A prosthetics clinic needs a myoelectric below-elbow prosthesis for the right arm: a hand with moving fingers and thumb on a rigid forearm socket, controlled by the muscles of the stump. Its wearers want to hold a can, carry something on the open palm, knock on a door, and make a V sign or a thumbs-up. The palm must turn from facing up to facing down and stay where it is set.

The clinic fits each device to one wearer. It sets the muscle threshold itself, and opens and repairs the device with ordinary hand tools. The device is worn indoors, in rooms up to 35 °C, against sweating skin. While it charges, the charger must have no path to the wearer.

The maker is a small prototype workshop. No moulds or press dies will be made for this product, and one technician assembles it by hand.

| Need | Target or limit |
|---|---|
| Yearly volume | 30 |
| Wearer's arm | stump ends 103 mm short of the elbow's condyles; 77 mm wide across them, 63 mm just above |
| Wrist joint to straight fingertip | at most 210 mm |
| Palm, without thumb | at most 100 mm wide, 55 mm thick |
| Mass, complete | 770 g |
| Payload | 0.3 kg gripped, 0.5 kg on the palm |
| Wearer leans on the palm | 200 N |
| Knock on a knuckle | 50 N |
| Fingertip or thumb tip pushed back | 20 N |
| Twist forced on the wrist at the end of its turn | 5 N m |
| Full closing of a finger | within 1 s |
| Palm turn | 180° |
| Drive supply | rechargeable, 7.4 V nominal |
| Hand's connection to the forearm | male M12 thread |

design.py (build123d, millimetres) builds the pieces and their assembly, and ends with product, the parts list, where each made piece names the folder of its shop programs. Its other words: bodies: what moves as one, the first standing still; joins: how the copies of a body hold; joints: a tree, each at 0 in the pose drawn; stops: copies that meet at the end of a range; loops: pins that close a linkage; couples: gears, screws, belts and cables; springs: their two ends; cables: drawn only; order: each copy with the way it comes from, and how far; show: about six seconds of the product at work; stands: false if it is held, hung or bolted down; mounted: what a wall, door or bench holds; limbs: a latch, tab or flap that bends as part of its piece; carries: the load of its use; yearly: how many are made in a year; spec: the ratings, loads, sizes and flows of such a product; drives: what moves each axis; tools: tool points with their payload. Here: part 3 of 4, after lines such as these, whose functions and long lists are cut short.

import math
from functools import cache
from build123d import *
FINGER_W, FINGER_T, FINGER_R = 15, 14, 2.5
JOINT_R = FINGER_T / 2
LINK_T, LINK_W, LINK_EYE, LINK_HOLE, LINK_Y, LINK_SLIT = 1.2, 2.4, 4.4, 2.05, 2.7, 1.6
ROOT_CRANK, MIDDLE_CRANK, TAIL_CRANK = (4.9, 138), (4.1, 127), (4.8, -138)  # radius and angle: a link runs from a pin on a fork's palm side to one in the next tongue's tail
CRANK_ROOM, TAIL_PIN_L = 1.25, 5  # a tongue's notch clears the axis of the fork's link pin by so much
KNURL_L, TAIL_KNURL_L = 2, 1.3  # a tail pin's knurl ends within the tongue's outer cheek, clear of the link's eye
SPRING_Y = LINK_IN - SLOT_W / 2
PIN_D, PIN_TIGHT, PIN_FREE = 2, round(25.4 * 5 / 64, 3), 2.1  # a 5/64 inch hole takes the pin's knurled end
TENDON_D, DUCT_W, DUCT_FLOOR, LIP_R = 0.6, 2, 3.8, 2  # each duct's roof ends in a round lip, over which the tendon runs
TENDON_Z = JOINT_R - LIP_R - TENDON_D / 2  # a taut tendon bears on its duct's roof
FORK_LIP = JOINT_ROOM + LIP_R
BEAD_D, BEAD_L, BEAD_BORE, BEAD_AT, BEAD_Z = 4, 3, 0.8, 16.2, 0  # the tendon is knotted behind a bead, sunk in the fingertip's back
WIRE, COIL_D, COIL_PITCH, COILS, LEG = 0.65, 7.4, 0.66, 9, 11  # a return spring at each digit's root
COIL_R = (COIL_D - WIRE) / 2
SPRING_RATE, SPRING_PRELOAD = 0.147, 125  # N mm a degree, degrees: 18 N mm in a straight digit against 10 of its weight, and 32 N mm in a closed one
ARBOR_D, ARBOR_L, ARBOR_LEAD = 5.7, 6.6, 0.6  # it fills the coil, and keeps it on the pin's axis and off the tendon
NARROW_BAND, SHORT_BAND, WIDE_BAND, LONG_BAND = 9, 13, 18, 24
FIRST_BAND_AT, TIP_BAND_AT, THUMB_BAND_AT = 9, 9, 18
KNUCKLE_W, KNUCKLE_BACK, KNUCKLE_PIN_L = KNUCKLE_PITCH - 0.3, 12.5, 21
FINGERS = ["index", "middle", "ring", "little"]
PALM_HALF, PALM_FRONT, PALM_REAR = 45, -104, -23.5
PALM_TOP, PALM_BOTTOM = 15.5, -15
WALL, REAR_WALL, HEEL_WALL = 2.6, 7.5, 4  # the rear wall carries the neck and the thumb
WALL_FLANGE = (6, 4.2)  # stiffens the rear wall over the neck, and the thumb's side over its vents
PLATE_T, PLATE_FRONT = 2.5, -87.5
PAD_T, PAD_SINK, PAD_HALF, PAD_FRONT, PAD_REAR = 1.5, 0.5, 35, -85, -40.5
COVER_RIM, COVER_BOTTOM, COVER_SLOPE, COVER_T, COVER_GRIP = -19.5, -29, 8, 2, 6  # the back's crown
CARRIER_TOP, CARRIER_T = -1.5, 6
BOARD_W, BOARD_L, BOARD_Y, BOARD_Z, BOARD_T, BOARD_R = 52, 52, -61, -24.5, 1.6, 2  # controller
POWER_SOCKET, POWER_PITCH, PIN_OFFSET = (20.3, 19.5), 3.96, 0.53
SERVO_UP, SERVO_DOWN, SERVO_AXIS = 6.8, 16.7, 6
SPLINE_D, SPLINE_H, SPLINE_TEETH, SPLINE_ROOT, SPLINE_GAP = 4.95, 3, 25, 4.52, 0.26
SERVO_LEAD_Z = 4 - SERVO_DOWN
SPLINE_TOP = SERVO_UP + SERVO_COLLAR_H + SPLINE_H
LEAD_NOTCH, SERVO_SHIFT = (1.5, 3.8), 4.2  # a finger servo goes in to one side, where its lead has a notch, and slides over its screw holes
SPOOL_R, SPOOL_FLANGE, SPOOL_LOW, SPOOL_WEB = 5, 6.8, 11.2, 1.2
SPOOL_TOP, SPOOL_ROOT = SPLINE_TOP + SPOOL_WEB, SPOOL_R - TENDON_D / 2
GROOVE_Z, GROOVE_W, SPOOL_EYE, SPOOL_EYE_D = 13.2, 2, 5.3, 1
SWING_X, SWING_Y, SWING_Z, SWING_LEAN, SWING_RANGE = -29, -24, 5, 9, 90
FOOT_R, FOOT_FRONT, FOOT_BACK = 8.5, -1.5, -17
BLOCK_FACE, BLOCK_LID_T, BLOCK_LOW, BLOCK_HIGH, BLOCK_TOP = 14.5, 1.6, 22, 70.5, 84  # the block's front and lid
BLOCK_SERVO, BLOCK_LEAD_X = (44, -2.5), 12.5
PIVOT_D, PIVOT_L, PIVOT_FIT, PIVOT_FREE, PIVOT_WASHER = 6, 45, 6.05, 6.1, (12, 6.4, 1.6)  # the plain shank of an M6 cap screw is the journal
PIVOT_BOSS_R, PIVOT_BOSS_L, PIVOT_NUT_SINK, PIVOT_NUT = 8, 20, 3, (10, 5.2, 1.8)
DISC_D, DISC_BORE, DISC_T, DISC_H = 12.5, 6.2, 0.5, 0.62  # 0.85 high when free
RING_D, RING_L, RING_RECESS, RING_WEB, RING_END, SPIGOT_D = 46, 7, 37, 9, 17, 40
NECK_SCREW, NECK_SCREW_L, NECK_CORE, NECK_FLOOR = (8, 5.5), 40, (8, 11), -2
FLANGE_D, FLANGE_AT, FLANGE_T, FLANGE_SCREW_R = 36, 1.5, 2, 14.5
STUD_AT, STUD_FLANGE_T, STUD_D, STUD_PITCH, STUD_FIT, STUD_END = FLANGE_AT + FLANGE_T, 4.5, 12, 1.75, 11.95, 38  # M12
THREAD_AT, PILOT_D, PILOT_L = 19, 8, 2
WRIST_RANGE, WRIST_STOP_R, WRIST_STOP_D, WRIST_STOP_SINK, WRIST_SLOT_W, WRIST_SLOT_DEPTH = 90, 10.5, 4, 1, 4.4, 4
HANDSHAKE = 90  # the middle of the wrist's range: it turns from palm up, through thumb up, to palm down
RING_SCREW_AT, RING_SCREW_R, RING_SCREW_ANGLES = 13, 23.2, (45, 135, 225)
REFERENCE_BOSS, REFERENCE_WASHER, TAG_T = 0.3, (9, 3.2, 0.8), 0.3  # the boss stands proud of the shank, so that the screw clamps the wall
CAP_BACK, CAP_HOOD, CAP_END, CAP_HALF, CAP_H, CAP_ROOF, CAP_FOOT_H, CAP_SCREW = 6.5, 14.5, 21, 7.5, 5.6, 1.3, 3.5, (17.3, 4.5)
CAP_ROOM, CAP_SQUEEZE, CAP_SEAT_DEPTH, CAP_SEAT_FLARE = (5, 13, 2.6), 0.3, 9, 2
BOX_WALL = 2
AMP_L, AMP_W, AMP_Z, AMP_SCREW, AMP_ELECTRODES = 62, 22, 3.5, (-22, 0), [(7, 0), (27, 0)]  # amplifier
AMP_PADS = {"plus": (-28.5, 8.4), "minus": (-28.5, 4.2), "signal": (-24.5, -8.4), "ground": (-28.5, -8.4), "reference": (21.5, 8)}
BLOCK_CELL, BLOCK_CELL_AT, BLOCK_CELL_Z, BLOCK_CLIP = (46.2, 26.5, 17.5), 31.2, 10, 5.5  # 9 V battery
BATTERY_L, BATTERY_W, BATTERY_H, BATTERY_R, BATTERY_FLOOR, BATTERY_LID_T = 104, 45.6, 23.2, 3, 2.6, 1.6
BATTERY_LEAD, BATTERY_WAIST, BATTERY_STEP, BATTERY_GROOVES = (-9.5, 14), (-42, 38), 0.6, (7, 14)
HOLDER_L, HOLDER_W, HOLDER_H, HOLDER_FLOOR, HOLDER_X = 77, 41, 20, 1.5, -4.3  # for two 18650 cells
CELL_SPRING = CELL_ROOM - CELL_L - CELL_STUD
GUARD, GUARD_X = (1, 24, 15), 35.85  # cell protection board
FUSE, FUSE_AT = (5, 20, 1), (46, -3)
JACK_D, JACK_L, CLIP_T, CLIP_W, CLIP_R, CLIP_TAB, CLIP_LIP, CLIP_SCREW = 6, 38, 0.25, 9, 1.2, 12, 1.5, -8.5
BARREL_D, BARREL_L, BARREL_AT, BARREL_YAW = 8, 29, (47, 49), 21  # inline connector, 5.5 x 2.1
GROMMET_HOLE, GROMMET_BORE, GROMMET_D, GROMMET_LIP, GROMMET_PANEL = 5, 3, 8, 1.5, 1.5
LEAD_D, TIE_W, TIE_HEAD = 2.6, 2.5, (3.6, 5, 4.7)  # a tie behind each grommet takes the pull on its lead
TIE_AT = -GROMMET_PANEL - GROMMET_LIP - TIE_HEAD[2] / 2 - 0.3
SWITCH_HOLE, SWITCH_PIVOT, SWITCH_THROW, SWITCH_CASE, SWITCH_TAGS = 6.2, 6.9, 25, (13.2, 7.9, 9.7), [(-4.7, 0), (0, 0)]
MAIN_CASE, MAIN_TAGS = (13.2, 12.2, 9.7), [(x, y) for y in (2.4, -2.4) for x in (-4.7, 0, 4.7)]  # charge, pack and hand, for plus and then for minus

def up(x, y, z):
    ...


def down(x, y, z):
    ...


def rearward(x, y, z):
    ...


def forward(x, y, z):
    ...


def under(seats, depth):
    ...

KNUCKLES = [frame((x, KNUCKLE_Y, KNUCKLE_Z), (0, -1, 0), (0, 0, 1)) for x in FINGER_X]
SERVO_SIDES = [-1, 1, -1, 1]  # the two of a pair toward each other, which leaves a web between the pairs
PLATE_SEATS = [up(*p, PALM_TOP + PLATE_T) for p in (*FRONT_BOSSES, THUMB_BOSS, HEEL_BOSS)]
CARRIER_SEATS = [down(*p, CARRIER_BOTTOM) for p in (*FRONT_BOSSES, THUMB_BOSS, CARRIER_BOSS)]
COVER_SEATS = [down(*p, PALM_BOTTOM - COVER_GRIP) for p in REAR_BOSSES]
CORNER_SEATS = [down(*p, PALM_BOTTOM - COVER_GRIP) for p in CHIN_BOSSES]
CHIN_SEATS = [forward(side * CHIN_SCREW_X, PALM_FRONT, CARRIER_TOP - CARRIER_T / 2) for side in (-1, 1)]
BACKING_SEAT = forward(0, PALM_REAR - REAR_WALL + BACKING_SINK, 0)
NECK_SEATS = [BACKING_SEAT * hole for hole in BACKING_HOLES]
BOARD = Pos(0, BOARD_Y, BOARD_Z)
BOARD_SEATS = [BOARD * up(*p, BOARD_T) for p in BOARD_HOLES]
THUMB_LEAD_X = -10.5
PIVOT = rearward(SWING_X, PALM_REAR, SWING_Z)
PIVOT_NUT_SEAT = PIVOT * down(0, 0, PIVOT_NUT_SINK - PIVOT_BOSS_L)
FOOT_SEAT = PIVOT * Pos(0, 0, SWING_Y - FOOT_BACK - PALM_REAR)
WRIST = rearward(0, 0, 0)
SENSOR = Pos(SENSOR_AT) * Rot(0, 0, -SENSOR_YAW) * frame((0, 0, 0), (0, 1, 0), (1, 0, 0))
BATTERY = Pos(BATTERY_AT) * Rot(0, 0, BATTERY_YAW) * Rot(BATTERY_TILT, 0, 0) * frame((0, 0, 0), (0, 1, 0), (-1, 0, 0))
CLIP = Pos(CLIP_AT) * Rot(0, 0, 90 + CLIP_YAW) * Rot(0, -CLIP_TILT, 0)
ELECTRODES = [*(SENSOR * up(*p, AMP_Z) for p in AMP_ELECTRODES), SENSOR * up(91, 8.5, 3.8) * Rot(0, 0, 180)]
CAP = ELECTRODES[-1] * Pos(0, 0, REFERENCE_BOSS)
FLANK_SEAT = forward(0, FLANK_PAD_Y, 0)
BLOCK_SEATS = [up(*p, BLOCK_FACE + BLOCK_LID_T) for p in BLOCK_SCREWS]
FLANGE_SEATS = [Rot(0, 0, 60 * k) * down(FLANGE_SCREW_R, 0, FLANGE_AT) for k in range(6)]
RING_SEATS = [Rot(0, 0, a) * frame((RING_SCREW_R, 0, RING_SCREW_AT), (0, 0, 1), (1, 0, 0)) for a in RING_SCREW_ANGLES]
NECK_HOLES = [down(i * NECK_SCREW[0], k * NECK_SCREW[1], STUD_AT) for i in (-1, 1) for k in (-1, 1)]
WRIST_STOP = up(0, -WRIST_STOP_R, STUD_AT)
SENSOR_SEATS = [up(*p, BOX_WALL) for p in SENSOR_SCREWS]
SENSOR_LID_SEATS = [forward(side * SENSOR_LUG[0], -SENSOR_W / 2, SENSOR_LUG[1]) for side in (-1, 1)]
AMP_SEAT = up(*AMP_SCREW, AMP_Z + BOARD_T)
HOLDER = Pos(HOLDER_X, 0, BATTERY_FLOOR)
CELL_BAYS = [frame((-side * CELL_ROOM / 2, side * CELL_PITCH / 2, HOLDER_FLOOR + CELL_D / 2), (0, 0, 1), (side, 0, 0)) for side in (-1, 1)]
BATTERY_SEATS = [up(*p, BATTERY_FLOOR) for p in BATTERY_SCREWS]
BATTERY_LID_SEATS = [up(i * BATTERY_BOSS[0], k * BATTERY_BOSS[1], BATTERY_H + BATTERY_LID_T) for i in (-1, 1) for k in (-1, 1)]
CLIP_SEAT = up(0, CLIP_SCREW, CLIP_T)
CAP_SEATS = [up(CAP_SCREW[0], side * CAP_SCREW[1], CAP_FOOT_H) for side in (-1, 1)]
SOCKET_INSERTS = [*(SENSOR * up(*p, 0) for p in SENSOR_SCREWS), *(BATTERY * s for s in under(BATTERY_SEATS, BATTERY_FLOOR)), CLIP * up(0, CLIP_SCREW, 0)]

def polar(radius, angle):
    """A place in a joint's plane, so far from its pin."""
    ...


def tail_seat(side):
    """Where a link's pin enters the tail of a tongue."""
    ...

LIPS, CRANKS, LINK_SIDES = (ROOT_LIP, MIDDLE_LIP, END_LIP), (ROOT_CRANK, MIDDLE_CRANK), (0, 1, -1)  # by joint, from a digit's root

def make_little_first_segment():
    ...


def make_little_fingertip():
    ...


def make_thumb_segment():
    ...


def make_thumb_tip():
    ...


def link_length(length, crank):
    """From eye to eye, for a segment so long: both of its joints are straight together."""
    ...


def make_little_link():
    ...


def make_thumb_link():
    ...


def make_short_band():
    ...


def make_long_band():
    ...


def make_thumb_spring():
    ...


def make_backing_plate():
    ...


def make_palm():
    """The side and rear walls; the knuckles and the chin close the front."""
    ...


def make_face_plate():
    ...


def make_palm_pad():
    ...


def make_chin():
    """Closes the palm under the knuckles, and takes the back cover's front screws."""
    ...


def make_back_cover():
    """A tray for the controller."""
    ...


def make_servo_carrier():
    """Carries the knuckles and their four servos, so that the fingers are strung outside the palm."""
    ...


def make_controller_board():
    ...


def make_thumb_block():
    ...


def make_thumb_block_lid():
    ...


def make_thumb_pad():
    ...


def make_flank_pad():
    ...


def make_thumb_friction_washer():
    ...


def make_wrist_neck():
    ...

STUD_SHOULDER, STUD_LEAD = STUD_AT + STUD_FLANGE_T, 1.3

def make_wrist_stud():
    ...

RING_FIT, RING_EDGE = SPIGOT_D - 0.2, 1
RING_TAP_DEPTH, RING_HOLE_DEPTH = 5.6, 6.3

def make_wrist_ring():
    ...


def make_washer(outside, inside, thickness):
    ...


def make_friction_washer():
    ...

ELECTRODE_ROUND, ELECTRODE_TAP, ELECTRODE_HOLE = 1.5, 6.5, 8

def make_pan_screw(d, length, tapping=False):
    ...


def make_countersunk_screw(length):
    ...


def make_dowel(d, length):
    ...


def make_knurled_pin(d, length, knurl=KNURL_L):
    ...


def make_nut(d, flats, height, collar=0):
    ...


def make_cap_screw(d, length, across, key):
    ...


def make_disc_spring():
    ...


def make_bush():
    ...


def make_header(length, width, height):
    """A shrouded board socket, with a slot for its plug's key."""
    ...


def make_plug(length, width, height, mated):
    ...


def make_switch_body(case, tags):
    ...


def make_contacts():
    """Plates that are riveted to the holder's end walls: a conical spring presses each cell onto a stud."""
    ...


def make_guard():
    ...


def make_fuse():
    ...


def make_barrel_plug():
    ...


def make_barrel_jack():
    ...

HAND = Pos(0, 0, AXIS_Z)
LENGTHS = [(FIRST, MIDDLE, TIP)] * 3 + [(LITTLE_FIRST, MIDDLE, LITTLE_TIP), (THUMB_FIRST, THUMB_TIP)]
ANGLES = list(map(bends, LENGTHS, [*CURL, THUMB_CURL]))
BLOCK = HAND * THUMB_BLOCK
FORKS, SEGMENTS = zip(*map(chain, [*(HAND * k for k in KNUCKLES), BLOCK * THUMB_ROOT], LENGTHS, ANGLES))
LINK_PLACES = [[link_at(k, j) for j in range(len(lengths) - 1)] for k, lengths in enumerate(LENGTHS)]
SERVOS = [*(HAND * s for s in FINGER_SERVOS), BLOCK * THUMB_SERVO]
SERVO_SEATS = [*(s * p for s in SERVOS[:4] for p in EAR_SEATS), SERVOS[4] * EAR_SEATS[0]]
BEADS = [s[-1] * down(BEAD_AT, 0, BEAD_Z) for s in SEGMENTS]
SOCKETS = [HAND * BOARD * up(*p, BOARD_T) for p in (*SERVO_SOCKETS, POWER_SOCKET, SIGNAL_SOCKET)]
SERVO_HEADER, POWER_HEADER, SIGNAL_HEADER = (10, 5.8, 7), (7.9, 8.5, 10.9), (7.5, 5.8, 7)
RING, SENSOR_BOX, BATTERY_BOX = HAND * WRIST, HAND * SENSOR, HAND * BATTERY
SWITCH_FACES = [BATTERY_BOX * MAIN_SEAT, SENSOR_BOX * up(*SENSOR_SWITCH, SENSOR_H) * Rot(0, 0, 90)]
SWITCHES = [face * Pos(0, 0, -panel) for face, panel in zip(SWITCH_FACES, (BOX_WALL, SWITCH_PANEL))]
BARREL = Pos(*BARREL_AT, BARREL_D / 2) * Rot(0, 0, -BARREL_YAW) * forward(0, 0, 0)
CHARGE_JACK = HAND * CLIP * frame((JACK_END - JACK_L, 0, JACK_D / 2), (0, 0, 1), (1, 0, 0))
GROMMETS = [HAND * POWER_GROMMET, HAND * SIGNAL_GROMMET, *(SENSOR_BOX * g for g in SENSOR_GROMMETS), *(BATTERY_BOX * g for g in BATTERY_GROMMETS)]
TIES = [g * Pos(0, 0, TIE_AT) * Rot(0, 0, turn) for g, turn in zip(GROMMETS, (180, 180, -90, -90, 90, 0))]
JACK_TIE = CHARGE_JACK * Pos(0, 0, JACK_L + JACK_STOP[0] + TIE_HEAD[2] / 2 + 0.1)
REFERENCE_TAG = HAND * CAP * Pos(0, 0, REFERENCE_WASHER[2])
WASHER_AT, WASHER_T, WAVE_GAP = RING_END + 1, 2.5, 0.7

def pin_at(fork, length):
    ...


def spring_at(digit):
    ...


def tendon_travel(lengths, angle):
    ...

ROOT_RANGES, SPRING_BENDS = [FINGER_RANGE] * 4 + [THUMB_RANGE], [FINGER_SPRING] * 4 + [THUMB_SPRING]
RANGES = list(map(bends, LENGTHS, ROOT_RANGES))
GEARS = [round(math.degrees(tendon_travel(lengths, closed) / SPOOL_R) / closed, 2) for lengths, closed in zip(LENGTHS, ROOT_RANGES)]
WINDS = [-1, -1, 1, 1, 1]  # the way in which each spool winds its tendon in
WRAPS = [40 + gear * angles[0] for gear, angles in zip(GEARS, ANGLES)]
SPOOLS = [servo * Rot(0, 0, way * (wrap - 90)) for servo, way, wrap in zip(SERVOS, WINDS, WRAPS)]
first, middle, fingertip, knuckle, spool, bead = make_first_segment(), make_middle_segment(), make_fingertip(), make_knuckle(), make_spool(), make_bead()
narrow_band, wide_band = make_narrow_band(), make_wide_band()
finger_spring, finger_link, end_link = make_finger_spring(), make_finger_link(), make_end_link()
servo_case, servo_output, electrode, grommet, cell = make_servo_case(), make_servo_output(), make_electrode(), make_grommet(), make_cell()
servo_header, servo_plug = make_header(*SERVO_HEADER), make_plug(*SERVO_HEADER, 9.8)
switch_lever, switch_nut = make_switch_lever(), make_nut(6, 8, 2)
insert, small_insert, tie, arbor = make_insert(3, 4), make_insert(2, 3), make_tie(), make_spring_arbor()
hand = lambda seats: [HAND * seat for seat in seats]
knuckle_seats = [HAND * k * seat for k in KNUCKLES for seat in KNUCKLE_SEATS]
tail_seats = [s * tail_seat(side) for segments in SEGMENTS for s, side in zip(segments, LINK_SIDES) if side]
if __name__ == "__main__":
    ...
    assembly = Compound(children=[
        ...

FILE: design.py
        BATTERY_BOX * HOLDER * make_contacts(),  # Holder contacts-1
        *[BATTERY_BOX * HOLDER * p * Pos(0, 0, CELL_SPRING) * cell for p in CELL_BAYS],  # Cell
        BATTERY_BOX * Pos(GUARD_X, 0, BATTERY_FLOOR) * make_guard(),  # Protection board-1
        BATTERY_BOX * Pos(*FUSE_AT, BATTERY_FLOOR) * make_fuse(),  # Fuse-1
        SWITCHES[0] * make_switch_body(MAIN_CASE, MAIN_TAGS),  # Main switch-1
        SWITCHES[0] * switch_lever,  # Main switch lever-1
        SWITCHES[1] * make_switch_body(SWITCH_CASE, SWITCH_TAGS),  # Switch-1
        SWITCHES[1] * switch_lever,  # Switch lever-1
        *[p * switch_nut for p in SWITCH_FACES],  # Switch nut
        *[p * grommet for p in GROMMETS],  # Grommet
        *[p * tie for p in [*TIES, JACK_TIE]],  # Cable tie
        BARREL * make_barrel_plug(),  # Inline plug-1
        BARREL * Rot(180, 0, 0) * make_barrel_jack(),  # Inline jack-1
        RING * make_wrist_ring(),  # Wrist ring-1
        RING * Pos(0, 0, RING_END) * make_bush(),  # Wrist bush-1
        RING * Pos(0, 0, STUD_SHOULDER) * make_friction_washer(),  # Friction washer-1
        RING * make_wrist_stud(),  # Wrist stud-1
        RING * WRIST_STOP * Pos(0, 0, -WRIST_STOP_SINK) * make_dowel(WRIST_STOP_D, 10),  # Wrist stop pin-1
        RING * Pos(0, 0, WASHER_AT) * make_washer(24, 13, WASHER_T),  # Wrist washer-1
        RING * Pos(0, 0, WASHER_AT + WASHER_T + 0.1) * make_washer(24, 13, 0.5),  # Wave washer-1
        RING * Pos(0, 0, WASHER_AT + WASHER_T + WAVE_GAP) * make_nut(STUD_D, 18, 10.8, 3.6),  # Wrist nut-1
        RING * make_wrist_neck(),  # Wrist neck-1
        HAND * make_palm(),  # Palm-1
        HAND * BACKING_SEAT * make_backing_plate(),  # Backing plate-1
        HAND * make_face_plate(),  # Face plate-1
        HAND * Pos(0, 0, PALM_TOP + PLATE_T - PAD_SINK) * make_palm_pad(),  # Palm pad-1
        HAND * make_chin(),  # Chin-1
        HAND * make_back_cover(),  # Back cover-1
        HAND * make_servo_carrier(),  # Servo carrier-1
        HAND * BOARD * make_controller_board(),  # Controller board-1
        *[p * servo_header for p in SOCKETS[:5]],  # Servo header
        *[p * servo_plug for p in SOCKETS[:5]],  # Servo plug
        SOCKETS[5] * make_header(*POWER_HEADER),  # Power header-1
        SOCKETS[5] * make_plug(*POWER_HEADER, 16.5),  # Power plug-1
        SOCKETS[6] * make_header(*SIGNAL_HEADER),  # Signal header-1
        SOCKETS[6] * make_plug(*SIGNAL_HEADER, 9.8),  # Signal plug-1
        *[p * servo_case for p in SERVOS],  # Servo
        *[p * servo_output for p in SPOOLS],  # Servo output
        *[p * spool for p in SPOOLS],  # Spool
        *[p * bead for p in BEADS],  # Tendon bead
        *[p * knuckle for p in hand(KNUCKLES)],  # Knuckle
        *[s[0] * first for s in SEGMENTS[:3]],  # First segment
        SEGMENTS[3][0] * make_little_first_segment(),  # Little first segment-1
        *[s[1] * middle for s in SEGMENTS[:4]],  # Middle segment
        *[s[2] * fingertip for s in SEGMENTS[:3]],  # Fingertip
        SEGMENTS[3][2] * make_little_fingertip(),  # Little fingertip-1
        BLOCK * make_thumb_block(),  # Thumb block-1
        BLOCK * make_thumb_block_lid(),  # Thumb block lid-1
        BLOCK * Pos(0, 0, BLOCK_FACE + BLOCK_LID_T) * make_thumb_pad(),  # Thumb pad-1
        BLOCK * FLANK_SEAT * make_flank_pad(),  # Flank pad-1
        HAND * PIVOT * make_thumb_friction_washer(),  # Thumb friction washer-1
        HAND * FOOT_SEAT * make_washer(*PIVOT_WASHER),  # Thumb washer-1
        HAND * FOOT_SEAT * Pos(0, 0, PIVOT_WASHER[2]) * make_disc_spring(),  # Disc spring-1
        HAND * FOOT_SEAT * Pos(0, 0, PIVOT_WASHER[2] + DISC_H) * make_cap_screw(PIVOT_D, PIVOT_L, 10, 5),  # Thumb pivot-1
        HAND * PIVOT_NUT_SEAT * make_nut(PIVOT_D, *PIVOT_NUT),  # Thumb nut-1
        SEGMENTS[4][0] * make_thumb_segment(),  # Thumb segment-1
        SEGMENTS[4][1] * make_thumb_tip(),  # Thumb tip-1
        *[s[0] * Pos(FIRST_BAND_AT, 0, 0) * narrow_band for s in SEGMENTS[:4]],  # Narrow band
        *[s[2] * Pos(TIP_BAND_AT, 0, 0) * wide_band for s in SEGMENTS[:3]],  # Wide band
        SEGMENTS[4][0] * Pos(FIRST_BAND_AT, 0, 0) * wide_band,  # Wide band-4
        SEGMENTS[3][2] * Pos(TIP_BAND_AT, 0, 0) * make_short_band(),  # Short band-1
        SEGMENTS[4][1] * Pos(THUMB_BAND_AT, 0, 0) * make_long_band(),  # Long band-1
        *[p[0] * finger_link for p in LINK_PLACES[:3]],  # Finger link
        LINK_PLACES[3][0] * make_little_link(),  # Little link-1
        LINK_PLACES[4][0] * make_thumb_link(),  # Thumb link-1
        *[p[1] * end_link for p in LINK_PLACES[:4]],  # End link
        *[pin_at(f[0], KNUCKLE_PIN_L) * make_knurled_pin(PIN_D, KNUCKLE_PIN_L) for f in FORKS],  # Knuckle pin
        *[pin_at(f[0] * polar(*ROOT_CRANK), KNUCKLE_PIN_L) * make_knurled_pin(PIN_D, KNUCKLE_PIN_L) for f in FORKS],  # Knuckle pin
        *[pin_at(f, FINGER_W) * make_knurled_pin(PIN_D, FINGER_W) for forks in FORKS for f in forks[1:]],  # Joint pin
        *[pin_at(f[1] * polar(*MIDDLE_CRANK), FINGER_W) * make_knurled_pin(PIN_D, FINGER_W) for f in FORKS[:4]],  # Joint pin
        *[p * make_knurled_pin(PIN_D, TAIL_PIN_L, TAIL_KNURL_L) for p in under(tail_seats, TAIL_PIN_L)],  # Tail pin
        *[pin_at(f[0] * Pos(0, SPRING_Y, 0), ARBOR_L) * arbor for f in FORKS],  # Spring arbor
        *[spring_at(k) * finger_spring for k in range(4)],  # Finger spring
        spring_at(4) * make_thumb_spring(),  # Thumb spring-1
        *[p * insert for p in hand([*under(PLATE_SEATS, PLATE_T), *under(CARRIER_SEATS, CARRIER_T), *under(COVER_SEATS, COVER_GRIP)])],  # Palm insert
        *[p * insert for p in hand(under(CORNER_SEATS, COVER_GRIP))],  # Chin insert
        *[p * insert for p in under(knuckle_seats, CARRIER_T)],  # Knuckle insert

        *[p * insert for p in hand(SOCKET_INSERTS)],  # Socket insert
        *[SENSOR_BOX * p * insert for p in under(SENSOR_LID_SEATS, BOX_WALL)],  # Box insert
        *[BATTERY_BOX * p * insert for p in under(BATTERY_LID_SEATS, BATTERY_LID_T)],  # Box insert
        *[p * small_insert for p in under([*hand(BOARD_SEATS), SENSOR_BOX * AMP_SEAT], BOARD_T)],  # Small insert
        *[BLOCK * p * small_insert for p in under(BLOCK_SEATS, BLOCK_LID_T)],  # Small insert
        *[HAND * CAP * p * small_insert for p in under(CAP_SEATS, CAP_FOOT_H)],  # Small insert
        *[HAND * CAP * p * make_pan_screw(2, 6) for p in CAP_SEATS],  # Cap screw
        *[p * make_pan_screw(2, 4) for p in [*hand(BOARD_SEATS), SENSOR_BOX * AMP_SEAT, *(BLOCK * s for s in BLOCK_SEATS)]],  # Small screw
        *[p * make_countersunk_screw(6) for p in hand(PLATE_SEATS)],  # Plate screw
        *[p * make_pan_screw(2.9, 9.5, True) for p in hand(CHIN_SEATS)],  # Chin screw
        *[p * make_pan_screw(3, 10) for p in [*knuckle_seats, *hand(CARRIER_SEATS)]],  # Frame screw
        *[p * make_countersunk_screw(10) for p in hand(COVER_SEATS)],  # Cover screw
        *[p * make_pan_screw(3, 10) for p in hand(CORNER_SEATS)],  # Corner screw
        *[p * make_cap_screw(3, NECK_SCREW_L, 5.5, 2.5) for p in hand(NECK_SEATS)],  # Neck screw
        *[RING * p * make_pan_screw(2, 6) for p in FLANGE_SEATS],  # Flange screw
        *[p * make_pan_screw(2, 7, True) for p in SERVO_SEATS],  # Servo screw
        *[s * Pos(0, 0, SPOOL_TOP) * make_pan_screw(2, 4) for s in SERVOS],  # Output screw
        *[RING * p * make_countersunk_screw(8) for p in RING_SEATS],  # Countersunk screw
        *[BATTERY_BOX * p * make_pan_screw(3, 6) for p in BATTERY_SEATS],  # Battery screw
        *[p * make_pan_screw(3, 6) for p in [*(SENSOR_BOX * s for s in SENSOR_SEATS + SENSOR_LID_SEATS), *(BATTERY_BOX * s for s in BATTERY_LID_SEATS)]],  # Box screw
        *[p * make_pan_screw(3, 6) for p in [*under(hand(ELECTRODES[:2]), -BOARD_T), REFERENCE_TAG * Pos(0, 0, TAG_T)]],  # Electrode screw
        HAND * CLIP * CLIP_SEAT * make_pan_screw(3, 4),  # Clip screw-1
    ])


def spot(place, x=0.0, y=0.0, z=0.0):
    return [round(v, 3) for v in (place * Pos(x, y, z)).position]


def way(place, x=0.0, y=0.0, z=0.0):
    return [round(v, 4) for v in ((place * Pos(x, y, z)).position - place.position).normalized()]


def copies(name, first, last=None):
    return [f"{name}-{k}" for k in range(first, (last or first) + 1)]


def made(folder, material="PETG", finish="black plastic", **more):
    return {"folder": folder, "material": material, "finish": finish, **more}


def bought(name, material, finish, grams, **more):
    return {"bought": name, "material": material, "finish": finish, "grams": grams, **more}


def thread(male, d, pitch, place, z0, z1):
    return {"male": male, "d": d, "pitch": pitch, "from": spot(place, z=z0), "to": spot(place, z=z1)}


def put(names, place=None, along=(0, 0, 1), travel=25):
    step = {"put": [names] if isinstance(names, str) else names}
    return {**step, "from": way(place, *along), "travel": travel} if place else step


def each(name, first, seats, travel=25):
    """Screws or inserts, each along its own axis."""
    return [put(f"{name}-{first + k}", seat, travel=travel) for k, seat in enumerate(seats)]


def tied(k):
    return {"put": [f"Cable tie-{k}"], "in_place": "tied"}


def group(name, *steps):
    return {"group": name, "steps": [s for step in steps for s in (step if isinstance(step, list) else [step])]}


DIGITS = [*FINGERS, "thumb"]
PHALANGES = [*([f"{f} {part}" for part in ("first", "middle", "tip")] for f in FINGERS), ["thumb first", "thumb tip"]]
AXES = [*([f"{f} {joint}" for joint in ("knuckle", "middle joint", "end joint")] for f in FINGERS), ["thumb base", "thumb end joint"]]
HOSTS = ["hand"] * 4 + ["thumb block"]
ROOTS = [*copies("Knuckle", 1, 4), "Thumb block-1"]
BONES = [*([f"First segment-{k}", f"Middle segment-{k}", f"Fingertip-{k}"] for k in (1, 2, 3)),
         ["Little first segment-1", "Middle segment-4", "Little fingertip-1"], ["Thumb segment-1", "Thumb tip-1"]]
BANDS = [*([f"Narrow band-{k}", None, f"Wide band-{k}"] for k in (1, 2, 3)), ["Narrow band-4", None, "Short band-1"], ["Wide band-4", "Long band-1"]]
PINS = [*([f"Knuckle pin-{k}", *copies("Joint pin", 2 * k - 1, 2 * k)] for k in (1, 2, 3, 4)), ["Knuckle pin-5", "Joint pin-9"]]
SPRINGS, ARBORS = [*copies("Finger spring", 1, 4), "Thumb spring-1"], copies("Spring arbor", 1, 5)
LINKS = [*([f"Finger link-{k}", f"End link-{k}"] for k in (1, 2, 3)), ["Little link-1", "End link-4"], ["Thumb link-1"]]
CRANK_PINS = [*([f"Knuckle pin-{5 + k}", f"Joint pin-{9 + k}"] for k in (1, 2, 3, 4)), ["Knuckle pin-10"]]
TAIL_PINS = [*(copies("Tail pin", 2 * k - 1, 2 * k) for k in (1, 2, 3, 4)), ["Tail pin-9"]]
PADS = [*(s[-1] * up(TIP_BAND_AT + band - 6, 0, JOINT_R) for s, band in zip(SEGMENTS, (WIDE_BAND, WIDE_BAND, WIDE_BAND, SHORT_BAND))),
        SEGMENTS[4][-1] * up(THUMB_BAND_AT + LONG_BAND - 6, 0, JOINT_R)]
SERVO = "micro bus servo 23 x 12 x 27.5, 21 g, aluminium case, metal gears, 360 deg, 0.44 N m at 6 V"  # of the STS3032 class
SERVO_RATED, SERVO_LIMIT = 0.147, 0.25  # N m, steady and as set in the servo; on 5 V it would stall at 0.37, and turns 550 degrees a second without load
TOGGLE = "miniature toggle switch, 6 mm bush, on-off, 6 A at 125 V or 3 A at 250 V"
CHANGEOVER = "miniature toggle switch, 6 mm bush, two poles, on-on, 6 A at 125 V or 3 A at 250 V"
SWITCH_PARTS = [("Main switch-1", "Main switch lever-1"), ("Switch-1", "Switch lever-1")]
CELL_HOLDER = "battery holder 2 x 18650, 77 x 41 x 20, leads, 7.4 V"

bodies = {
    "socket": ["Socket-1"],
    "hand": ["Palm-1", "Face plate-1", "Palm pad-1", "Chin-1", "Back cover-1", "Servo carrier-1", "Controller board-1",
             "Thumb friction washer-1", "Thumb washer-1", "Disc spring-1", "Thumb pivot-1", "Thumb nut-1",
             "Wrist neck-1", "Wrist stud-1", "Wrist stop pin-1", "Wrist washer-1", "Wave washer-1", "Wrist nut-1", *copies("Grommet", 1, 2), *copies("Cable tie", 1, 2),
             *copies("Servo header", 1, 5), *copies("Servo plug", 1, 5), "Power header-1", "Power plug-1", "Signal header-1", "Signal plug-1",
             *copies("Servo", 1, 4), *copies("Servo screw", 1, 8), *copies("Knuckle", 1, 4),
             *copies("Palm insert", 1, 10), *copies("Chin insert", 1, 2), *copies("Knuckle insert", 1, 8), "Backing plate-1",
             *copies("Small insert", 1, 4), *copies("Small screw", 1, 4), *copies("Plate screw", 1, 4), *copies("Chin screw", 1, 2),
             *copies("Frame screw", 1, 12), *copies("Cover screw", 1, 2), *copies("Corner screw", 1, 2), *copies("Neck screw", 1, 4), *copies("Flange screw", 1, 6)],
    "thumb block": ["Thumb block-1", "Thumb block lid-1", "Thumb pad-1", "Flank pad-1", "Servo-5", "Servo screw-9", *copies("Small insert", 6, 8), *copies("Small screw", 6, 8)],
    "main switch lever": ["Main switch lever-1"],
    "sensor switch lever": ["Switch lever-1"],
}
joints = [
    {"name": "wrist", "type": "hinge", "on": "socket", "moves": "hand", "at": spot(RING, z=RING_WEB), "axis": [0, 1, 0],
     "range": [HANDSHAKE - WRIST_RANGE, HANDSHAKE + WRIST_RANGE], "holds_by": ["Friction washer-1", "Wrist stud-1"]},
    {"name": "thumb swing", "type": "hinge", "on": "hand", "moves": "thumb block", "at": spot(BLOCK), "axis": [0, -1, 0],
     "range": [-SWING_LEAN, SWING_RANGE - SWING_LEAN], "holds_by": ["Thumb friction washer-1", "Thumb block-1"]},
    *({"name": name, "type": "hinge", "on": "socket", "moves": f"{name} lever", "at": spot(p, z=SWITCH_PIVOT), "axis": way(p, y=1),
       "range": [0, SWITCH_THROW], "holds_by": [lever, case]}
      for name, p, (case, lever) in zip(("main switch", "sensor switch"), SWITCHES, SWITCH_PARTS)),
]
drives, couples, loops, springs, digit_joins, tendons = [], [], [], [], [], []
for k, digit in enumerate(DIGITS):
    parents, holders, n = [HOSTS[k], *PHALANGES[k]], [ROOTS[k], *BONES[k]], k + 1
    bodies[f"{digit} spool"] = [f"Spool-{n}", f"Servo output-{n}", f"Output screw-{n}"]
    joints.append({"name": f"{digit} servo", "type": "hinge", "on": HOSTS[k], "moves": f"{digit} spool", "at": spot(SERVOS[k], z=GROOVE_Z), "axis": way(SERVOS[k], z=1)})
    couples.append({"follows": f"{digit} servo", "drive": AXES[k][0], "ratio": WINDS[k] * GEARS[k], "cable": True})
    arm = tendon_travel(LENGTHS[k], 0.1) / math.radians(0.1)  # over all joints of a straight digit, where it is least
    rated, peak = (round(torque / SPOOL_R * arm - SPRING_RATE * SPRING_PRELOAD / 1000, 2) for torque in (SERVO_RATED, SERVO_LIMIT))
    drives.append({"joint": AXES[k][0], "by": [f"Servo-{n}", f"Servo output-{n}"], "rated": rated, "peak": peak, "speed": 125 if k < 4 else 160})
    bodies[HOSTS[k]] += [SPRINGS[k], ARBORS[k]]
    springs.append({"copy": SPRINGS[k], "from": [HOSTS[k], spot(spring_at(k), -LEG, COILS * COIL_PITCH / 2, -COIL_R)],
                    "to": [PHALANGES[k][0], spot(spring_at(k) * Rot(0, -SPRING_BENDS[k], 0), LEG, -COILS * COIL_PITCH / 2, -COIL_R)]})
    tendon = [[f"{digit} spool", spot(SPOOLS[k], SPOOL_R, 0, GROOVE_Z), way(SPOOLS[k], y=-WINDS[k])]]
    for share in (0.5, 0):
        place = SERVOS[k] * Rot(0, 0, WINDS[k] * (share * WRAPS[k] - 90))
        tendon.append([HOSTS[k], spot(place, SPOOL_R, 0, GROOVE_Z), way(place, y=-WINDS[k])])
    tendon.append([HOSTS[k], spot(FORKS[k][0], LIP_R - KNUCKLE_BACK, 0, TENDON_Z), way(FORKS[k][0], x=1)])
    for j, (body, fork, segment, angle) in enumerate(zip(PHALANGES[k], FORKS[k], SEGMENTS[k], ANGLES[k])):
        bodies[body] = [BONES[k][j], *filter(None, [BANDS[k][j]])]
        bodies[parents[j]].append(PINS[k][j])
        joints.append({"name": AXES[k][j], "type": "hinge", "on": parents[j], "moves": body, "at": spot(fork), "axis": way(fork, y=-1),
                       "range": [round(-angle, 2), round(RANGES[k][j] - angle, 2)]})
        digit_joins += [[PINS[k][j], holders[j], "press"], *([[BANDS[k][j], BONES[k][j], "glue"]] if BANDS[k][j] else [])]
        tendon += [[parents[j], spot(fork, -FORK_LIP, 0, TENDON_Z), way(fork, x=1)], [body, spot(segment, LIPS[j], 0, TENDON_Z), way(segment, x=1)]]
    for j, place in enumerate(LINK_PLACES[k]):
        link, follower = f"{AXES[k][j + 1]} link", PHALANGES[k][j + 1]
        bodies[link] = [LINKS[k][j]]
        bodies[parents[j]].append(CRANK_PINS[k][j])
        bodies[follower].append(TAIL_PINS[k][j])
        joints.append({"name": f"{link} pin", "type": "hinge", "on": parents[j], "moves": link, "at": spot(place, z=LINK_T / 2), "axis": way(place, z=-1)})
        loops.append({"between": [link, follower], "at": spot(place, link_length(LENGTHS[k][j], CRANKS[j]), 0, LINK_T / 2), "axis": way(place, z=-1)})
        digit_joins += [[CRANK_PINS[k][j], holders[j], "press"], [TAIL_PINS[k][j], BONES[k][j + 1], "press"]]
    tip, turn = SEGMENTS[k][-1], LIP_R + TENDON_D / 2
    bodies[body].append(f"Tendon bead-{n}")
    tendon += [[body, spot(tip, BEAD_AT - turn, 0, DUCT_FLOOR + TENDON_D / 2), way(tip, x=1)], [body, spot(tip, BEAD_AT, 0, DUCT_FLOOR - LIP_R), way(tip, z=-1)],
               [body, spot(BEADS[k], z=BEAD_L), way(BEADS[k], z=1)]]
    tendons.append({"d": TENDON_D, "finish": "white braided cord", "through": tendon})


def via(body, place, point, direction):
    return [body, spot(place, *point), way(place, *direction)]


def through(body, grommet, out=True, shift=(0, 0)):
    """Through a tie and its grommet, leaving or entering by them."""
    ends = (TIE_AT - TIE_W / 2, GROMMET_LIP)
    return [via(body, grommet, (*shift, z), (0, 0, 1 if out else -1)) for z in (ends if out else ends[::-1])]


def lead(d, finish, *points):
    return {"d": d, "finish": finish, "through": list(points)}


def plugged(k, x=0.0, y=0.0):
    return via("hand", SOCKETS[k], (x, y, 16.5 if k == 5 else 9.8), (0, 0, -1))


def servo_lead(k, *points):
    """The three cores of a flat lead: data, 5 V and return. Each point has a fifth entry, the way across the lead."""
    points = [(HOSTS[k], SERVOS[k], (SERVO_AXIS - 1.5, 0, SERVO_LEAD_Z), (1, 0, 0), (0, 1, 0)), *points]
    return [lead(1.1, f"{colour} pvc", *(via(body, place, Vector(point) + 1.1 * core * Vector(across), direction) for body, place, point, direction, across in points),
                 plugged(k, y=2.5 * core)) for core, colour in ((1, "orange"), (0, "red"), (-1, "brown"))]


def battery_lead(side, finish, *inside):
    """From the battery box under the thumb into the palm, with a loop that half a turn of the wrist lays over its top."""
    shift = side * CORE_D / 2
    return lead(CORE_D, finish, *inside, in_battery_box((-43.6, BATTERY_LEAD[0] + shift, 18), (0, -0.3, -1)), *through("socket", GROMMETS[4], shift=(0, shift)),
                via("socket", HAND, (-50, 20, 13 + 1.5 * side), (-0.2, -1, -0.1)),
                via("hand", HAND, (-46 + shift, -6, -42 + shift), (0.3, -1, 0)), via("hand", HAND, (-34, -18, -35 + shift), (0.6, -0.7, 0.7)),
                *through("hand", GROMMETS[0], False, (0, -shift)),
                via("hand", HAND, (-24, -36.5, -11.5 + shift), (1, 0, 0.5)), via("hand", HAND, (0, -37, -5 + shift), (1, 0, 0.3)),
                via("hand", HAND, (15, -39 - side, 0.5), (1, -0.4, 0)), plugged(5, y=-side * POWER_PITCH / 2))


def in_battery_box(point, direction):
    return via("socket", BATTERY_BOX, point, direction)


def in_sensor_box(point, direction):
    return via("socket", SENSOR_BOX, point, direction)


def charge_lead(side, finish, *inside):
    return lead(CORE_D, finish, *inside, *through("socket", GROMMETS[5], shift=(side * CORE_D / 2, 0)),
                via("socket", HAND, (-50, 192, 22 + 1.5 * side), (0.4, -0.3, 1)), via("socket", HAND, (-17, 157, 48 + 1.5 * side), (0.5, -1, 0.2)),
                via("socket", HAND, (-7, 132, 48 + 1.5 * side), (0.3, -1, -0.3)), via("socket", JACK_TIE, (side * CORE_D / 2, 0, TIE_W / 2), (0, 0, -1)),
                via("socket", CHARGE_JACK, (side * CORE_D / 2, 0, JACK_L), (0, 0, -1)))


def along_cells(y, z):
    """The groove between the two cells, from the rear end to the front."""
    return [in_battery_box((HOLDER_X + end * HOLDER_L / 2, y, z), (-1, 0, 0)) for end in (0.97, -0.97)]


def beside_battery(y, way_round):
    """A loop of 70 mm along the 9 V battery's flank, out at the top and back at the bottom, or the other way round."""
    points = [((-11, y, 24.5), (1, 0, 0)), ((18, y, 24.5), (1, 0, 0)), ((22.5, y, 20), (0, 0, -1)), ((18, y, 15.5), (-1, 0, 0)), ((-17, y, 15.5), (-1, 0, 0))]
    return [in_sensor_box(point, way_round * Vector(direction)) for point, direction in points[::way_round]]


CORE_D = LEAD_D / 2  # AWG 22
AMP_TOP, GUARD_TOP = AMP_Z + BOARD_T, BATTERY_FLOOR + GUARD[2]
CLIP_END = (BLOCK_CELL_AT - BLOCK_CELL[0] - 3, BLOCK_CELL_Z + BLOCK_CELL[2] / 2)
to_pad = lambda name: in_sensor_box((*AMP_PADS[name], AMP_TOP), (0, 0, -1))
from_pad = lambda name: in_sensor_box((*AMP_PADS[name], AMP_TOP), (0, 0, 1))
switch_tag = lambda k, tag, direction: via("socket", SWITCHES[k], (*(MAIN_TAGS, SWITCH_TAGS)[k][tag], -SWITCH_CASE[2] - 4.2), direction)
fuse_tab = lambda side, direction: in_battery_box((FUSE_AT[0], FUSE_AT[1] + side * (FUSE[1] / 2 - 2), BATTERY_FLOOR + 0.4), direction)

# Rails, all:
#   7.4 V: two 18650 cells, protection board, 3.5 A strap fuse, main switch (the stop: it cuts every drive), battery leads, power plug, 5 A board fuse.
#     In the power plug the black lead takes pin 1, toward the wrist, and the red one pin 2.
#     It carries 0.2 A while all five servos hold, and 2.6 A while they squeeze together at their limit.
#     The main switch changes both poles of the pack over between the hand and the charging jack, so a charger never has a path to the electrodes.
#   5 V, 5 A: step-down converter on the controller board; five servos, each behind a 1.1 A resettable fuse (0.7 A at its limit, 1 A stalled), and the microcontroller.
#   9 V, 3 mA: block battery and sensor switch; the amplifier only.
# Each servo has its driver, a magnetic encoder and sensors of current and temperature inside; its three-core lead takes 5 V and the one-wire bus from its header.
# The microcontroller runs on a 16 MHz crystal, from which the bus's 1 Mbaud divides exactly.
# A grip is drawn tight at the limit, then eased to 0.2 A in the winding, which pulls 15 N without any help from the gears' friction.
# Lifted at 2 m/s2 on rubber of friction 0.6, a 0.3 kg can needs 7 N in each tendon, and a 0.5 kg bottle 10 N.
# Holding is 0.25 W a servo, and 10 K on its case over the vented palm's 6 K: 51 C in a room of 35. A servo that reports 55 C is eased further.
# Without power the fingers can be opened by hand.
# Each lead has 50 mm more, folded over its plug, so that the back cover can be lowered
# The sensor switch and the battery's clip have loops of 70 mm, so that the lid can be laid beside its box while the battery is changed.
# Two electrodes are screwed to the amplifier's input pads, the reference has the pale lead; each has 100 kilohms in series.
# The muscle signal and its ground go over a two-core lead and the inline connector to the signal plug.
# 100 kilohms on the controller pull it to ground: within 50 ms a parted lead reads as a muscle at rest, and every digit stays where it is.
# The mode button sits on the controller board, under a tongue of the back cover.
cables = [
    *tendons,
    *(core for k in range(3) for core in servo_lead(k)),
    *servo_lead(3, ("hand", HAND, (20, -49.5, -11), (-1, 0.1, 0.2), (0, 1, 0))),
    *servo_lead(4, ("thumb block", BLOCK, (21, 0, BLOCK_SERVO[1] + SERVO_LEAD_Z), (-1, 0, 0), (0, -1, 0)),
                ("thumb block", BLOCK, (BLOCK_LEAD_X, -FOOT_R, BLOCK_SERVO[1] + SERVO_LEAD_Z), (0, -1, 0), (1, 0, 0)),
                ("hand", HAND, (-11, -7, 25), (0.4, -0.4, 1), (-0.6, -0.8, 0)), ("hand", HAND, (-8, -14, 21), (-0.2, -0.4, -1), (1, 0, 0)),
                *(("hand", HAND, (THUMB_LEAD_X, PALM_REAR + y, PALM_TOP - 1.2), (0, -1, 0), (1, 0, 0)) for y in (1, -REAR_WALL - WALL_FLANGE[0])),
                ("hand", HAND, (-13, -43, 5), (-0.2, -0.1, -1), (0, 1, 0))),
    battery_lead(1, "red pvc", switch_tag(0, 2, (0, 0, 1)), in_battery_box((38, 7, 20.6), (-0.7, -1, 0.2)), *along_cells(1.7, 21.3)),
    battery_lead(-1, "black pvc", switch_tag(0, 5, (0, 1, 0)), in_battery_box((40, 13, 16), (0, 0, 1)), in_battery_box((40, 8, 22.2), (-0.2, -1, 0)),
                 in_battery_box((38, 1, 22.2), (-0.7, -1, 0)), *along_cells(-1.7, 21.3)),
    lead(CORE_D, "red pvc", in_battery_box((GUARD_X + 0.5, 5, 6.6), (1, 0, 0)), in_battery_box((40.5, -1, 4), (0, -1, -0.2)), in_battery_box((40.5, -9, 3.6), (0.2, -1, 0)),
         fuse_tab(-1, (1, 0, -0.5))),
    lead(CORE_D, "red pvc", fuse_tab(1, (0, -0.5, 1)), in_battery_box((45.5, -2, 5.6), (-0.2, -1, 0)), in_battery_box((41.5, -10, 8), (-0.6, -0.4, 0.7)),
         in_battery_box((38.4, -10, 15.5), (0, 0.4, 1)), in_battery_box((39.5, 0, 19.8), (0.1, 1, 0)), switch_tag(0, 1, (0, 0.5, -1))),
    lead(CORE_D, "black pvc", in_battery_box((GUARD_X + 0.5, 11, 6.6), (1, 0, 0)), in_battery_box((45.5, 12.5, 5.3), (1, 0, 0)), in_battery_box((48.5, 9.8, 5.6), (0, -1, 0)),
         in_battery_box((45, 7.2, 6.2), (-1, -0.2, 0)), switch_tag(0, 4, (0, 0, 1))),
    lead(1, "blue pvc", in_battery_box((GUARD_X, 0, GUARD_TOP), (-0.5, 0, 1)), *along_cells(0, 20)),
    *(lead(CORE_D, finish, in_battery_box((HOLDER_X + HOLDER_L / 2, side * 18, 7), (0.6, 0, 1)), in_battery_box((35.2, side * 19, 17), (0, 0, 1)),
           in_battery_box((35.4, side * 14, 22), (0, -side, 0)), in_battery_box((GUARD_X, side * 9, GUARD_TOP), (0, 0, -1)))
      for side, finish in ((1, "red pvc"), (-1, "black pvc"))),
    charge_lead(1, "red pvc", switch_tag(0, 0, (0, -1, 0)), in_battery_box((40.3, -5.5, 16), (0.2, -1, -0.2))),
    charge_lead(-1, "white pvc", switch_tag(0, 3, (0, -1, 0)), in_battery_box((40.3, -5.5, 12), (0.2, -1, 0.2))),
    lead(1.2, "red pvc", in_sensor_box((CLIP_END[0] - 1, 13, CLIP_END[1] + 2), (0, 1, 0.4)), *beside_battery(17.2, 1), in_sensor_box((-26.5, 10, 12.5), (-0.2, -1, -0.2)),
         switch_tag(1, 1, (-1, 0, 0))),
    lead(1.2, "red pvc", switch_tag(1, 0, (0, -1, -0.5)), in_sensor_box((-23, 4, 9.5), (0, 1, 0)), in_sensor_box((-22.5, 15, 11), (0.2, 1, 0.5)), *beside_battery(19.6, -1),
         in_sensor_box((-24, 19, 23), (-1, -0.2, -0.4)), in_sensor_box((-29.5, 13, 14), (0, -0.6, -1)), to_pad("plus")),
    lead(1.2, "black pvc", in_sensor_box((CLIP_END[0] + 1, 13, CLIP_END[1]), (0.3, 1, 0.5)), *beside_battery(14.8, 1), in_sensor_box((-25, 11, 10), (-0.5, -1, -0.4)), to_pad("minus")),
    lead(LEAD_D, "cream pvc", from_pad("reference"), *through("socket", GROMMETS[3]),
         *(via("socket", HAND * CAP, (x, 0, (LEAD_D - CAP_SQUEEZE) / 2), (-1, 0, 0)) for x in (CAP_END + 2, CAP_ROOM[1])), via("socket", REFERENCE_TAG, (10.5, 0, TAG_T), (-1, 0, 0))),
    lead(1, "black pvc", from_pad("ground"), in_sensor_box((-25.5, -3, 8), (0, 1, 0)), via("socket", GROMMETS[2], (0, 0, TIE_AT - TIE_W / 2), (0, 0, 1))),
    lead(LEAD_D, "dark grey pvc", from_pad("signal"), in_sensor_box((-23.5, -3, 9), (0, 1, 0)), *through("socket", GROMMETS[2]), via("socket", HAND, (49, 47, -4), (1, 0, -0.8)),
         via("socket", HAND, (69, 57, -30), (0.2, 0.5, -1)), via("socket", HAND, (67, 76, -62), (-0.15, 0.5, -1)), via("socket", BARREL, (0, 0, -BARREL_L - 3), (0, 0, 1)), via("socket", BARREL, (0, 0, -BARREL_L), (0, 0, 1))),
    lead(LEAD_D, "dark grey pvc", via("socket", BARREL, (0, 0, BARREL_L), (0, 0, 1)), via("socket", HAND, (29, -2, -69), (-0.5, -0.7, 0.7)),
         via("socket", HAND, (4, -8, -52), (-1, 0.1, 0.4)), via("socket", HAND, (-26, -6, -44), (-1, -0.3, 0.4)),  # the wrist's turn takes up this loop
         *through("hand", GROMMETS[1], False), via("hand", HAND, (1.8, -35.5, -12), (0, -0.4, 1)), plugged(6)),
]


def digit_steps(k, root):
    """From the tip to the root: a link is pinned to each tongue's tail, and the next segment slides over it; the spring goes into the first tongue."""
    steps = [put(BONES[k][-1])]
    for j in reversed(range(len(BONES[k]))):
        fork, segment = FORKS[k][j], SEGMENTS[k][j]
        if j:
            steps += [put(LINKS[k][j - 1], segment, (-1, 0, 0)), put(TAIL_PINS[k][j - 1], segment * tail_seat(LINK_SIDES[j])),
                      put(BONES[k][j - 1], LINK_PLACES[k][j - 1], (-1, 0, 0), 70)]
        else:
            steps += [group(f"{AXES[k][j]} spring", put(SPRINGS[k]), put(ARBORS[k], fork, (0, 1, 0))), put(f"@{AXES[k][j]} spring", segment, (-1, 0, 0)),
                      put(root, fork, (-1, 0, 0), 30)]
        steps += [put(pin, fork, (0, 1, 0)) for pin in (PINS[k][j], *CRANK_PINS[k][j:j + 1])]
    return steps + [put(band, segment) for band, segment in zip(BANDS[k], SEGMENTS[k]) if band] + [put(f"Tendon bead-{k + 1}", BEADS[k])]


def servo_steps(k):
    n, aside = k + 1, [[SERVO_SHIFT * v for v in way(SERVOS[k], y=SERVO_SIDES[k])]] if k < 4 else []
    path = [*aside, [round(40 * v, 2) for v in way(SERVOS[k], z=1)]]
    return [{"put": [f"Servo-{n}", f"Servo output-{n}"], "path": path}, *each("Servo screw", 2 * n - 1, SERVO_SEATS[2 * k:2 * n]),
            put(f"Spool-{n}", SERVOS[k]), put(f"Output screw-{n}", SERVOS[k])]


def switch_steps(k):
    """The bush goes straight through wall and nut, the lever along its lean."""
    def path(sense, straight):
        lever = SWITCHES[k] * Rot(0, -SWITCH_THROW / 2, 0)
        return [[round(sense * length * v, 2) for v in way(place, z=1)] for place, length in ((SWITCHES[k], straight), (lever, 25))]
    return [{"put": list(SWITCH_PARTS[k]), "path": path(-1, 9.2)}, {"put": [f"Switch nut-{k + 1}"], "path": path(1, 7.2)}]


BELOW, TO_WRIST, TO_TIPS = down(0, 0, 0), rearward(0, 0, 0), forward(0, 0, 0)
order = [
    put("Socket-1"),
    *each("Socket insert", 1, SOCKET_INSERTS),
    *({"put": [f"Electrode-{k + 1}"], "path": [[22 * v for v in way(p, z=-1)], [0, 130, 0]]} for k, p in enumerate(ELECTRODES)),
    put("End pad-1", TO_WRIST, travel=140), {"put": ["Liner-1"], "in_place": "opened"},  # the cuff is folded to pass the wings
    put("Electrode washer-1", SENSOR), put("Solder tag-1", SENSOR), put("Electrode screw-3", SENSOR),
    *each("Small insert", 9, [CAP] * 2), put("Terminal cap-1", CAP), *each("Cap screw", 1, [CAP] * 2),
    put("Charging jack-1", CLIP), put("Jack clip-1", CLIP), put("Clip screw-1", CLIP), tied(7),
    group("sensor tray", put("Sensor box-1"), each("Box insert", 1, [SENSOR * s for s in SENSOR_LID_SEATS]), put("Small insert-5", SENSOR), each("Grommet", 3, GROMMETS[2:4])),
    put("@sensor tray", SENSOR), *each("Box screw", 1, [SENSOR] * 2),
    put("Amplifier board-1", SENSOR), put("Small screw-5", SENSOR), *each("Electrode screw", 1, [SENSOR] * 2), tied(3), tied(4),
    group("amplifier battery", put("Amplifier battery-1"), put("Battery clip-1", SENSOR, (-1, 0, 0))),
    put("@amplifier battery", SENSOR),
    group("sensor lid", put("Sensor box lid-1"), switch_steps(1)),
    put("@sensor lid", SENSOR, travel=35), *each("Box screw", 3, [SENSOR * s for s in SENSOR_LID_SEATS]),
    # switch, fuse, protection board and holder are soldered together on the bench, and go into the tray on their wires
    group("battery tray", put("Battery box-1"), each("Box insert", 3, [BATTERY] * 4), each("Grommet", 5, GROMMETS[4:6]), put("Fuse-1", BATTERY), switch_steps(0),
          put("Protection board-1", BATTERY), put(["Cell holder-1", "Holder contacts-1"], BATTERY, travel=30)),
    put("@battery tray", BATTERY), *each("Battery screw", 1, [BATTERY] * 3, 30),
    tied(5), tied(6), *each("Cell", 1, [BATTERY] * 2, 30),
    put("Battery box lid-1", BATTERY), *each("Box screw", 5, [BATTERY] * 4),
    *(group(f"{name} knuckle", put(ROOTS[k]), each("Knuckle insert", 2 * k + 1, [BELOW] * 2)) for k, name in enumerate(FINGERS)),
    *(group(f"{name} finger", digit_steps(k, f"@{name} knuckle")) for k, name in enumerate(FINGERS)),
    group("finger drive", put("Servo carrier-1"), *(servo_steps(k) for k in range(4)),
          *([put(f"@{name} finger", HAND), *each("Frame screw", 2 * k + 1, [BELOW] * 2)] for k, name in enumerate(FINGERS))),
    group("thumb drive", put("Thumb block-1"), each("Small insert", 6, [BLOCK] * 3), servo_steps(4)),
    group("thumb", digit_steps(4, "@thumb drive"), put("Thumb block lid-1", BLOCK), each("Small screw", 6, [BLOCK] * 3), put("Thumb pad-1", BLOCK, travel=5),
          put("Flank pad-1", BLOCK * FLANK_SEAT, travel=5)),
    group("stud", put("Wrist stud-1"), put("Wrist stop pin-1", TO_WRIST, travel=40)),
    group("neck", put("Wrist neck-1"), put("@stud", TO_WRIST), each("Flange screw", 1, [TO_TIPS] * 6, 40)),
    group("controller", put("Controller board-1"), each("Servo header", 1, [HAND] * 5), put("Power header-1", HAND), put("Signal header-1", HAND)),
    group("back", put("Back cover-1"), each("Small insert", 1, [HAND] * 4), each("Grommet", 1, GROMMETS[:2]), put("@controller", HAND, travel=35),
          each("Small screw", 1, [HAND] * 4), each("Servo plug", 1, [HAND] * 5), put("Power plug-1", HAND), put("Signal plug-1", HAND), tied(1), tied(2)),
    group("ring", put("Wrist ring-1"), put("Wrist bush-1", TO_WRIST), put("Friction washer-1", TO_TIPS)),
    group("chin", put("Chin-1"), each("Chin insert", 1, CORNER_SEATS)),
    group("hand", put("Palm-1"), each("Palm insert", 1, PLATE_SEATS + CARRIER_SEATS + COVER_SEATS),
          put("@neck", TO_WRIST), put("Backing plate-1", BACKING_SEAT), each("Neck screw", 1, NECK_SEATS, 45),
          put("Thumb friction washer-1", PIVOT, travel=15), {"put": ["@thumb"], "path": [[0, 1, 0], [-20, 0, 60]]},
          put("Thumb washer-1", PIVOT), put("Disc spring-1", PIVOT), put("Thumb nut-1", PIVOT_NUT_SEAT, travel=4), put("Thumb pivot-1", PIVOT, travel=50),
          {"put": ["@finger drive"], "path": [[0, -7.6, 0], [0, 0, -120]]}, each("Frame screw", 9, CARRIER_SEATS),
          put("@chin", BELOW), each("Chin screw", 1, CHIN_SEATS), put("@back", BELOW, travel=35), each("Cover screw", 1, COVER_SEATS), each("Corner screw", 1, CORNER_SEATS),
          {"put": ["Face plate-1"], "path": [[0, 0, 1], [110, 0, 0]]}, each("Plate screw", 1, PLATE_SEATS), put("Palm pad-1", HAND, travel=10),
          put("@ring", TO_WRIST, travel=45), put("Wrist washer-1", TO_WRIST), put("Wave washer-1", TO_WRIST), put("Wrist nut-1", TO_WRIST)),
    put("@hand", TO_TIPS, travel=45), *each("Countersunk screw", 1, [WRIST * s for s in RING_SEATS]),
    put("Inline plug-1", BARREL, (0, 0, -1)), put("Inline jack-1", BARREL),
]


def pose(index, middle, ring, little, thumb, swing, wrist=0):
    """Joint values from how far each digit is bent and how far the thumb is swung out."""
    roots = {axes[0]: bend - angles[0] for axes, angles, bend in zip(AXES, ANGLES, (index, middle, ring, little, thumb))}
    return {**roots, "thumb swing": swing - SWING_LEAN, "wrist": wrist}


product = {
    "name": "Printed myoelectric prosthetic hand and forearm socket",
    "yearly": 30,
    "pieces": {
        "Socket": made("socket", "PA12", "gloss black paint"),
        "Liner": made("liner", "fabric", "#efe8d8 fabric"),
        "End pad": made("end_pad", "felt", "#efe8d8 felt"),
        "Electrode": made("electrode", "stainless steel 316", "stainless steel", threads=[thread(False, 3, 0.5, Pos(), 0, -ELECTRODE_TAP)]),
        "Terminal cap": made("terminal_cap", "PA12", "gloss black paint"),
        "Jack clip": made("jack_clip", "stainless spring steel 301", "stainless steel", flexible=True),
        "Sensor box": made("sensor_box", "PA12", "#3a1512 paint"),
        "Sensor box lid": made("sensor_box_lid", "PA12", "#3a1512 paint"),
        "Amplifier board": made("amplifier_board", "FR4", "green"),
        "Battery box": made("battery_box"),
        "Battery box lid": made("battery_box_lid"),
        "Wrist ring": made("wrist_ring", "aluminium 6061-T6", "aluminium",
                           threads=[thread(False, 3, 0.5, s, 0, -RING_TAP_DEPTH) for s in under(RING_SEATS, RING_SCREW_R - RING_FIT / 2)]),
        "Friction washer": made("friction_washer", "rubber NBR", "black rubber"),

        "Wrist stud": made("wrist_stud", "aluminium 7075-T6", "aluminium",
                           threads=[thread(True, STUD_D, STUD_PITCH, Pos(), THREAD_AT, STUD_END), *(thread(False, 2, 0.4, s, 0, -STUD_FLANGE_T) for s in under(FLANGE_SEATS, FLANGE_T)),
                                    *(thread(False, 3, 0.5, s, 0, -STUD_FLANGE_T) for s in NECK_HOLES)]),
        "Wrist neck": made("wrist_neck"),
        "Palm": made("palm"),
        "Backing plate": made("backing_plate", "aluminium 5052-H32", "aluminium"),
        "Face plate": made("face_plate"),
        "Palm pad": made("palm_pad", "rubber CR", "#7d8a96 rubber"),
        "Chin": made("chin"),
        "Back cover": made("back_cover"),
        "Servo carrier": made("servo_carrier"),
        "Controller board": made("controller_board", "FR4", "green"),
        "Spool": made("spool", "aluminium 6061-T6", "aluminium"),
        "Spring arbor": made("spring_arbor"),
        "Knuckle": made("knuckle"),
        "First segment": made("first_segment"),
        "Little first segment": made("little_first_segment"),
        "Middle segment": made("middle_segment"),
        "Fingertip": made("fingertip"),
        "Little fingertip": made("little_fingertip"),
        "Thumb block": made("thumb_block"),
        "Thumb block lid": made("thumb_block_lid"),
        "Thumb pad": made("thumb_pad", "rubber CR", "#7d8a96 rubber"),
        "Flank pad": made("flank_pad", "rubber CR", "#7d8a96 rubber"),
        "Thumb friction washer": made("thumb_friction_washer", "rubber NBR", "black rubber"),
        "Thumb segment": made("thumb_segment"),
        "Thumb tip": made("thumb_tip"),
        **{f"{size} band": made(f"{size.lower()}_band", "rubber CR", "#7d8a96 rubber") for size in ("Narrow", "Short", "Wide", "Long")},
        **{f"{kind} spring": made(f"{kind.lower()}_spring", "stainless spring steel 301", "stainless steel", flexible=True) for kind in ("Finger", "Thumb")},
        **{f"{kind} link": made(f"{kind.lower()}_link", "brass C260", "brass") for kind in ("Finger", "Little", "Thumb", "End")},
        "Servo": bought(SERVO, "aluminium", "black anodised aluminium", 19.9),
        "Servo output": bought(SERVO, "brass", "brass", 0.7, threads=[thread(False, 2, 0.4, Pos(), SPLINE_TOP, SPLINE_TOP - SPLINE_H - 1)]),
        "Servo header": bought("JST XH header, 3 poles, 2.5 mm, 3 A", "pa66", "white plastic", 0.3),
        "Servo plug": bought("JST XH plug, 3 poles, 2.5 mm, 3 A", "pa66", "white plastic", 0.3),
        "Power header": bought("JST VH header, 2 poles, 3.96 mm, 10 A", "pa66", "white plastic", 0.6),
        "Power plug": bought("JST VH plug, 2 poles, 3.96 mm, 10 A", "pa66", "white plastic", 0.8),
